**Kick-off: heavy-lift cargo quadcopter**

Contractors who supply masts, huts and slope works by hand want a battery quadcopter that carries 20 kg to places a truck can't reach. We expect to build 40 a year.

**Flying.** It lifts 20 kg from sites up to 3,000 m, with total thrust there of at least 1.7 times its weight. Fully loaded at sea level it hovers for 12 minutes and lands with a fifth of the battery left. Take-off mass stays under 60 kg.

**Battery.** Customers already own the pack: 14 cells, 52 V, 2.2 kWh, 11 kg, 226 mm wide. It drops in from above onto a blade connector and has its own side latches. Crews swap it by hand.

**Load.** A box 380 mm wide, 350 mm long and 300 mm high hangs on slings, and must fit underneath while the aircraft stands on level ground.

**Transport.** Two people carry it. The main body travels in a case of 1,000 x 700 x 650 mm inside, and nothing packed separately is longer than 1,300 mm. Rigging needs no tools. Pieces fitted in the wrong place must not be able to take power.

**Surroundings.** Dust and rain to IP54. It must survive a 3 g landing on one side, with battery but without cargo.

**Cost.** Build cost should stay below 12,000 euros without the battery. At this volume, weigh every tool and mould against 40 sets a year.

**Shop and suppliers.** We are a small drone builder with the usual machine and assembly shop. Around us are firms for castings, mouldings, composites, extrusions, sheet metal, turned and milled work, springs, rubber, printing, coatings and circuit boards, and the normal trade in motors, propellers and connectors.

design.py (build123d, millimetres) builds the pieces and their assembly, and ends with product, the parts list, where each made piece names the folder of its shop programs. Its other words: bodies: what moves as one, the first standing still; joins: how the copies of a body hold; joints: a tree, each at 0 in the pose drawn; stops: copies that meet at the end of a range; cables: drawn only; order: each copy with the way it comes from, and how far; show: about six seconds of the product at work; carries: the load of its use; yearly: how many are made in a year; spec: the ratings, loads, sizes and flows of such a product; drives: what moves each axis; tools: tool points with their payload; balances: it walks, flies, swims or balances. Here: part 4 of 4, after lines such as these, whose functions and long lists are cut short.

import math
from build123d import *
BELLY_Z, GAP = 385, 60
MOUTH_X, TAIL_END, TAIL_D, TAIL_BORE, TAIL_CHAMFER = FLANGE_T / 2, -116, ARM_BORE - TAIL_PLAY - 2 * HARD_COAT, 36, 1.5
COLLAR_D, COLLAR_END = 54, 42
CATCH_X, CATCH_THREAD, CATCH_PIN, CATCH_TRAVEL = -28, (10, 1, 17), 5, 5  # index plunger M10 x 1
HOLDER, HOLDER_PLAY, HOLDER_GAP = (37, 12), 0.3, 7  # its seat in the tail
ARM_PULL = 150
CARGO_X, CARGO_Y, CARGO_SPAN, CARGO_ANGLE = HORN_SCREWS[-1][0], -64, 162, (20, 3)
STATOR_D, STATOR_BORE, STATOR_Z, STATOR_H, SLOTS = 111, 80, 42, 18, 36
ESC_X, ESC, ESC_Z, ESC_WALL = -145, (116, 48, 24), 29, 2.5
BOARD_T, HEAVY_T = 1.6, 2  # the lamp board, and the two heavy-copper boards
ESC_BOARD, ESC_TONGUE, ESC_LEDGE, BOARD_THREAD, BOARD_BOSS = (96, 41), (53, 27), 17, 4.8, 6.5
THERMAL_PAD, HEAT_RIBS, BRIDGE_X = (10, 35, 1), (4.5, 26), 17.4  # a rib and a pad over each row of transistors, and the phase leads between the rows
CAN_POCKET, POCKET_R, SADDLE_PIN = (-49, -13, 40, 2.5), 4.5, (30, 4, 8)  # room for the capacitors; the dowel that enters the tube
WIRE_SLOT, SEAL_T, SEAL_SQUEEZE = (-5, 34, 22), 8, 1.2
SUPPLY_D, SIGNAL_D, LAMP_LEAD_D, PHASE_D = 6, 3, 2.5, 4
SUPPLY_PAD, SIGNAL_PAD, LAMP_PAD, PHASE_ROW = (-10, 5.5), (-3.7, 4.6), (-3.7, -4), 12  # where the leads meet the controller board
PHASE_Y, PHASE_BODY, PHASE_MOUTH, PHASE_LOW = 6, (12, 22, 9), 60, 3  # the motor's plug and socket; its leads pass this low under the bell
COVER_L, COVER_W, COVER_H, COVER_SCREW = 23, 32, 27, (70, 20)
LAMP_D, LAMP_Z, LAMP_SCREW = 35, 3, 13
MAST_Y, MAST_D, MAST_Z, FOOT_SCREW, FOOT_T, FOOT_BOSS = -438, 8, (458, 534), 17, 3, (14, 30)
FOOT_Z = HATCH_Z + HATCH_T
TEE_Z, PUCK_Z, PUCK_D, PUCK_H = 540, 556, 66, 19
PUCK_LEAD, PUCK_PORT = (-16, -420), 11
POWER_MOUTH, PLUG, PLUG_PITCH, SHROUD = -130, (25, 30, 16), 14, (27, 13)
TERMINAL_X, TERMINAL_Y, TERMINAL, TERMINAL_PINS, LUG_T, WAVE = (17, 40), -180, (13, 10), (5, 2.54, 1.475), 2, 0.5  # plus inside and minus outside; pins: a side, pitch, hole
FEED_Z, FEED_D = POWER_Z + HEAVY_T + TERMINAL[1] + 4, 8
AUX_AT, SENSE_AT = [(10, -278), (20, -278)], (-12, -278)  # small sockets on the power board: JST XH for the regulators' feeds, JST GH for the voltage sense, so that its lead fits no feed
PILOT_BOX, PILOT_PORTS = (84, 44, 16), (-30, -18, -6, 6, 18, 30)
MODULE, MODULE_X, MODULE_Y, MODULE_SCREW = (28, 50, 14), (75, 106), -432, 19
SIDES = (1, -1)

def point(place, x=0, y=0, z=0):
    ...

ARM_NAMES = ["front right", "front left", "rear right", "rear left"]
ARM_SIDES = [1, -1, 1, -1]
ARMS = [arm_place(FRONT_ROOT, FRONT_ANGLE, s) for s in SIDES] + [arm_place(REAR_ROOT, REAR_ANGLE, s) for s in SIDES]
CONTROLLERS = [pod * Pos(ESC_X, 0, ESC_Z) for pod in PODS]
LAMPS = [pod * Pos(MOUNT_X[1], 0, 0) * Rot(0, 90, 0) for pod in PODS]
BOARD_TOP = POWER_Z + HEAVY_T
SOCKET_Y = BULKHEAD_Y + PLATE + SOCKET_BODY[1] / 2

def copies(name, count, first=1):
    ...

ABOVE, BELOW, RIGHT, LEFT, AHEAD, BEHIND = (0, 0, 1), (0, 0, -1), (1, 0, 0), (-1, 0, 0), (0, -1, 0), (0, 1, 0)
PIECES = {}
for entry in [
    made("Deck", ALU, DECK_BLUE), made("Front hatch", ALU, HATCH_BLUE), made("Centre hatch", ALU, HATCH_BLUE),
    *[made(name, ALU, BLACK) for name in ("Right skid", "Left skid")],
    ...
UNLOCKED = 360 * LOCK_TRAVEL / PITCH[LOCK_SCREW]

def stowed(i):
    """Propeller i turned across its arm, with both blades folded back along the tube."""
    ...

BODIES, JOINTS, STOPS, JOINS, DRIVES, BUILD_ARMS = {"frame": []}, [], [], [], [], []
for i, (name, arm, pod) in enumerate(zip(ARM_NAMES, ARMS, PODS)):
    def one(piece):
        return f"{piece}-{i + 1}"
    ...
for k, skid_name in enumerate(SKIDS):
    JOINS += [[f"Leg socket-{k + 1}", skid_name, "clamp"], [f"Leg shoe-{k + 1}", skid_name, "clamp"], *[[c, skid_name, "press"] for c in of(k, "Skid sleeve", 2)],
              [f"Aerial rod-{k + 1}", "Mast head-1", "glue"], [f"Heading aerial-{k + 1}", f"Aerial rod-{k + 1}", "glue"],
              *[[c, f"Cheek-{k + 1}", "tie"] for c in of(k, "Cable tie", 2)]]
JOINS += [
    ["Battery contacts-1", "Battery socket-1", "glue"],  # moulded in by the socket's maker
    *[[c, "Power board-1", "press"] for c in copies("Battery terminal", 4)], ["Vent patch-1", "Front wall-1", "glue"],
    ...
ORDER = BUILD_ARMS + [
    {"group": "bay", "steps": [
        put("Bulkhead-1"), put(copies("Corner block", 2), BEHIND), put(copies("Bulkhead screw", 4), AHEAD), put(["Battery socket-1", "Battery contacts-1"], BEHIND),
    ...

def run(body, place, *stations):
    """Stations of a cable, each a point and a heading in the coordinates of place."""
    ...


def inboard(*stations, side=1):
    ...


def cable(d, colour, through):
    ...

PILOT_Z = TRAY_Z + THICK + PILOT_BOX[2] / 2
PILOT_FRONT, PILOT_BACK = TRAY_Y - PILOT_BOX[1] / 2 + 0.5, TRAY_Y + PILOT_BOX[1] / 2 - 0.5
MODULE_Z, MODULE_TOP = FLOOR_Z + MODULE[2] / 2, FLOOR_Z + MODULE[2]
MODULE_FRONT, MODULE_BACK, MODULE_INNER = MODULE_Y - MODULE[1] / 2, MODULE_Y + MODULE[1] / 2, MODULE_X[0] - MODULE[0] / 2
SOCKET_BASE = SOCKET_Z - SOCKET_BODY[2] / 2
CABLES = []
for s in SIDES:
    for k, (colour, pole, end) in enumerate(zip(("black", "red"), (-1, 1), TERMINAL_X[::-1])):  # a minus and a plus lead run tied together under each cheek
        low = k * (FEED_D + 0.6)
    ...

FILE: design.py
for i, (name, arm, controller, side) in enumerate(zip(ARM_NAMES, ARMS, CONTROLLERS, ARM_SIDES)):
    body, under, behind_plug, seal = f"{name} arm", ESC_LEDGE - HEAVY_T, TAIL_END + HOLDER[1], -CAN_POCKET[3] - SEAL_T
    for s, colour in zip(SIDES, ("red", "black")):  # the arm's leads are twisted together in a braided sleeve from the plug holder to the lead seal
        x, y = SUPPLY_PAD[0], s * SUPPLY_PAD[1]
        CABLES.append(cable(SUPPLY_D, colour, run(body, arm, *[((at, s * PLUG_PITCH / 2, 0), RIGHT) for at in (behind_plug, COLLAR_END)])
                            + run(body, controller, ((x - 24, y, seal - 24), RIGHT), ((x, y, seal), ABOVE), ((x, y, under), ABOVE))))
    CABLES.append(cable(SIGNAL_D, "black", run(body, arm, *[((at, 0, 0), RIGHT) for at in (behind_plug, COLLAR_END)])
                        + run(body, controller, ((SIGNAL_PAD[0] - 16, 0, seal - 24), RIGHT), ((*SIGNAL_PAD, seal), ABOVE), ((*SIGNAL_PAD, under), ABOVE))))
    lead, port = point(ARMS[i - i % 2], POWER_MOUTH - 18, 0, PLUG[2] / 2), PILOT_PORTS[-1 - i // 2]  # the power socket's flying lead
    over = [((lead[0] - 2, lead[1] - 11, 437), AHEAD)] if i < 2 else [((lead[0] - 9, lead[1] - 7, 437), (-1, -0.7, 0)), ((port, -275, 437), AHEAD)]
    CABLES.append(cable(SIGNAL_D, "black", inboard((lead, ABOVE), *over, ((port, PILOT_BACK, PILOT_Z), AHEAD), side=side)))
    for k in (-1, 0, 1):  # 6 mm2 each: from the board to the socket, and from the plug to the winding
        y, level = k * PHASE_Y, PHASE_BODY[2] / 2
        CABLES.append(cable(PHASE_D, "black", run(body, controller, ((BRIDGE_X, k * PHASE_ROW, under), (0.4, 0, -1)), ((PHASE_MOUTH - PHASE_BODY[0], y, level), RIGHT))))
        CABLES.append(cable(PHASE_D, "black", run(body, controller, ((PHASE_MOUTH + PHASE_BODY[0] - 2, y, level), RIGHT), ((ESC[0] / 2 + COVER_L - 1, y, PHASE_LOW), RIGHT),
                                                  ((-ESC_X - STATOR_BORE / 2 - 13.8, y, PHASE_LOW), RIGHT))))
    CABLES.append(cable(LAMP_LEAD_D, "black", run(body, controller, ((*LAMP_PAD, under), BELOW), ((*LAMP_PAD, -14), BELOW), ((LAMP_PAD[0] + 15, LAMP_PAD[1], -ESC_Z), RIGHT))
                        + run(body, LAMPS[i], ((0, 0, LAMP_Z - BOARD_T), ABOVE))))
for (x, y), module_x, level in zip(AUX_AT, MODULE_X, (0, 4)):  # fused feeds to the regulators
    CABLES.append(cable(3, "red", inboard(((x, y, BOARD_TOP), ABOVE), ((x, y - 13, BOARD_TOP + 13), AHEAD), ((38, -343 + level, 395 + level), (1, -0.5, -0.2)),
                                          ((66 + 4 * level, -355, 395 + level), (1, -0.8, 0)), ((module_x, MODULE_BACK, MODULE_Z), AHEAD))))
CABLES += [
    cable(3, "black", inboard(  # the pack's data lead, with a loop of slack behind the bulkhead
        ((10, SOCKET_Y, SOCKET_BASE), BELOW), ((10, 214, 360), BELOW), ((19, 228, 328), (0.3, 0.4, -1)), ((40, 238, 310), RIGHT), ((61, 247, 333), ABOVE), ((38, 248, 352), LEFT), ((-50, 246, 350), LEFT), ((-103, 234, 350), LEFT),
        ((-141, 196, 349), (0, -1, 0.2)), ((-128.5, 125, 365.8), AHEAD), ((-128.5, 5, 365.8), AHEAD), ((-90, -20, 366), (1, -0.1, 0.1)), ((-38, -30, 386), (1, -0.3, 0.5)), ((0, -85, FEED_Z), AHEAD),
        ((0, TERMINAL_Y + 20, FEED_Z), AHEAD), ((0, -198, 433), AHEAD), ((2, -260, 433), AHEAD), ((PILOT_PORTS[3], PILOT_BACK, PILOT_Z), AHEAD))),
    cable(2.5, "black", inboard(((*SENSE_AT, BOARD_TOP), ABOVE), ((SENSE_AT[0], SENSE_AT[1] - 13, BOARD_TOP + 13), AHEAD), ((PILOT_PORTS[2], PILOT_BACK, PILOT_Z), AHEAD))),
    cable(3, "red", inboard(((MODULE_INNER, MODULE_Y, MODULE_Z), LEFT), ((PILOT_PORTS[-1], PILOT_FRONT, PILOT_Z), BEHIND))),
    cable(3, "red", inboard(((100, MODULE_FRONT, MODULE_Z), AHEAD), ((88, MODULE_FRONT - 12, MODULE_Z), LEFT), ((-88, MODULE_FRONT - 12, MODULE_Z), LEFT), ((-100, MODULE_FRONT, MODULE_Z), BEHIND))),
    cable(3, "black", inboard(((PILOT_PORTS[0], PILOT_FRONT, PILOT_Z), AHEAD), ((-MODULE_INNER, MODULE_Y, MODULE_Z), LEFT))),
    cable(3, "black", inboard(((PILOT_PORTS[1], PILOT_FRONT, PILOT_Z), AHEAD), ((-50, -450, 410), (-1, 0, 0.1)), ((-92, -450, 415), LEFT), ((-MODULE_X[1], -450, MODULE_TOP), BELOW))),
    cable(3, "black", inboard(  # the puck's lead, wound loosely up the mast
        ((PILOT_PORTS[2], PILOT_FRONT, PILOT_Z), AHEAD), ((*PUCK_LEAD, 432), ABOVE), ((*PUCK_LEAD, FOOT_Z + 3), ABOVE), ((4, -422, 475), (1, 0, 0.7)), ((28, -425, 497), ABOVE),
        ((12, -426, 514), (-1, 0, 0.7)), ((0, MAST_Y + PUCK_PORT, 534), ABOVE), ((0, MAST_Y + PUCK_PORT, PUCK_Z), ABOVE))),
]

SPREAD = {joint: 0 for i in range(4) for joint in stowed(i)}
SHOW = [
    {"move": {joint: value for i in range(4) for joint, value in stowed(i).items()}, "seconds": 0.6},
    {"move": {**{f"{name} lock": UNLOCKED for name in ARM_NAMES}, **{f"{name} catch": CATCH_TRAVEL for name in ARM_NAMES}}, "seconds": 0.3},
    *[{"move": {f"{name} arm": pull for name in names}, "seconds": 0.5} for names, pull in ((ARM_NAMES[:2], ARM_PULL), (ARM_NAMES[2:], ARM_PULL), (ARM_NAMES[2:], 0), (ARM_NAMES[:2], 0))],
    {"move": {f"{name} {joint}": 0 for name in ARM_NAMES for joint in ("lock", "catch")}, "seconds": 0.3},
    {"move": SPREAD, "seconds": 0.6},
    {"light": True, "seconds": 0.2},
    {"move": {f"{name} rotor": 2160 for name in ARM_NAMES}, "seconds": 3, "steady": True},
]

product = {
    "name": "Heavy-lift cargo quadcopter",
    "yearly": 40,
    "pieces": PIECES,
    "bodies": BODIES,
    "joins": JOINS,
    "joints": JOINTS,
    "stops": STOPS,
    "drives": DRIVES,
    "tools": [{"on": "Cargo rail-1", "at": [0, CARGO_Y, BELLY_Z - CARGO_ANGLE[0]], "payload_kg": 20}],
    "balances": True,
    # Rails: the 14-cell pack gives 52 V (58.8 V full), 140 A in loaded hover and 480 A for seconds. Its socket bears 500 A; each pole has two 16 mm2 leads and two 250 A terminals on the power board.
    # A plus and a minus lead lie together under each cheek, so that the flight current encloses no area and leaves the compass alone.
    # The pack is not part of the aircraft: a 14-cell plug-in pack with its own main fuse and cell protection, it hangs on the cross rail and the socket, and its latches catch in the cheeks' rear windows.
    # On the power board, a 150 A fuse guards each arm, and two 3 A fuses feed the avionics regulator (5 V, 5 A) and the radio regulator (12 V, 3 A). Each controller board makes its own 12 V, 0.8 A and 3.3 V, 0.15 A.
    # Both regulators bear 100 V: braking rotors lift a full pack to 61 V, and the bus's suppressor clamps spikes at 97 V.
    # Each motor: its controller board, 58 A rated and 125 A peak, by three 6 mm2 leads and a 130 A plug. A shunt in each phase sets that limit, a comparator shuts the bridge at 150 A, and a thermistor derates it.
    # The board draws 120 A at most, by a 150 A plug and two 8 AWG leads. Through the same plug come its speed, by CAN, and a pulse line in reserve.
    # The front and the rear pair have a CAN bus each, with the flight controller in the middle and a terminated controller at each end.
    # No encoders or brakes: the controller reads the rotor's angle from the phases. Each lamp: 12 V, 0.1 A, by a twin lead from its controller board.
    # There a 22 ohm resistor and a resettable fuse stand before the lead: a dead short draws 0.52 A until the fuse trips, and the gate drivers keep their 12 V.
    # Puck, heading receiver, radio, pack data and voltage sense: one lead each to the flight controller; the four aerials by coaxial leads.
    # Stop: the transmitter's stop switch, or loss of both signals, shuts all gate drivers; lifting the pack off its socket cuts every rail.
    "cables": CABLES,
    "order": ORDER,
    "show": SHOW,
    "carries": [{"on": copies("Cargo rail", 2), "newtons": 200}, {"on": ["Cross rail-1", "Battery socket-1"], "newtons": 110}],  # the cargo and the battery
    "spec": {
        "grams": 21000,
        "volts": 52,
        # The walls and the arm sockets' flanges close the body all round, the arms' tails plug the sockets, the hatches have gaskets and the vent a membrane.
        # The walls' seams, the tab slots, the controller housings' rims and the lenses' spigots get a bead of sealant, and the boards are varnished
        "ip": 54,
        "loads": [{"on": f"Hub-{i + 1}", "newtons": 340, "way": ABOVE} for i in range(4)]  # full thrust
        + [{"on": cheek, "newtons": 150, "way": ABOVE} for cheek in copies("Cheek", 2)],  # the pack's latches at 2.7 g
    },
}
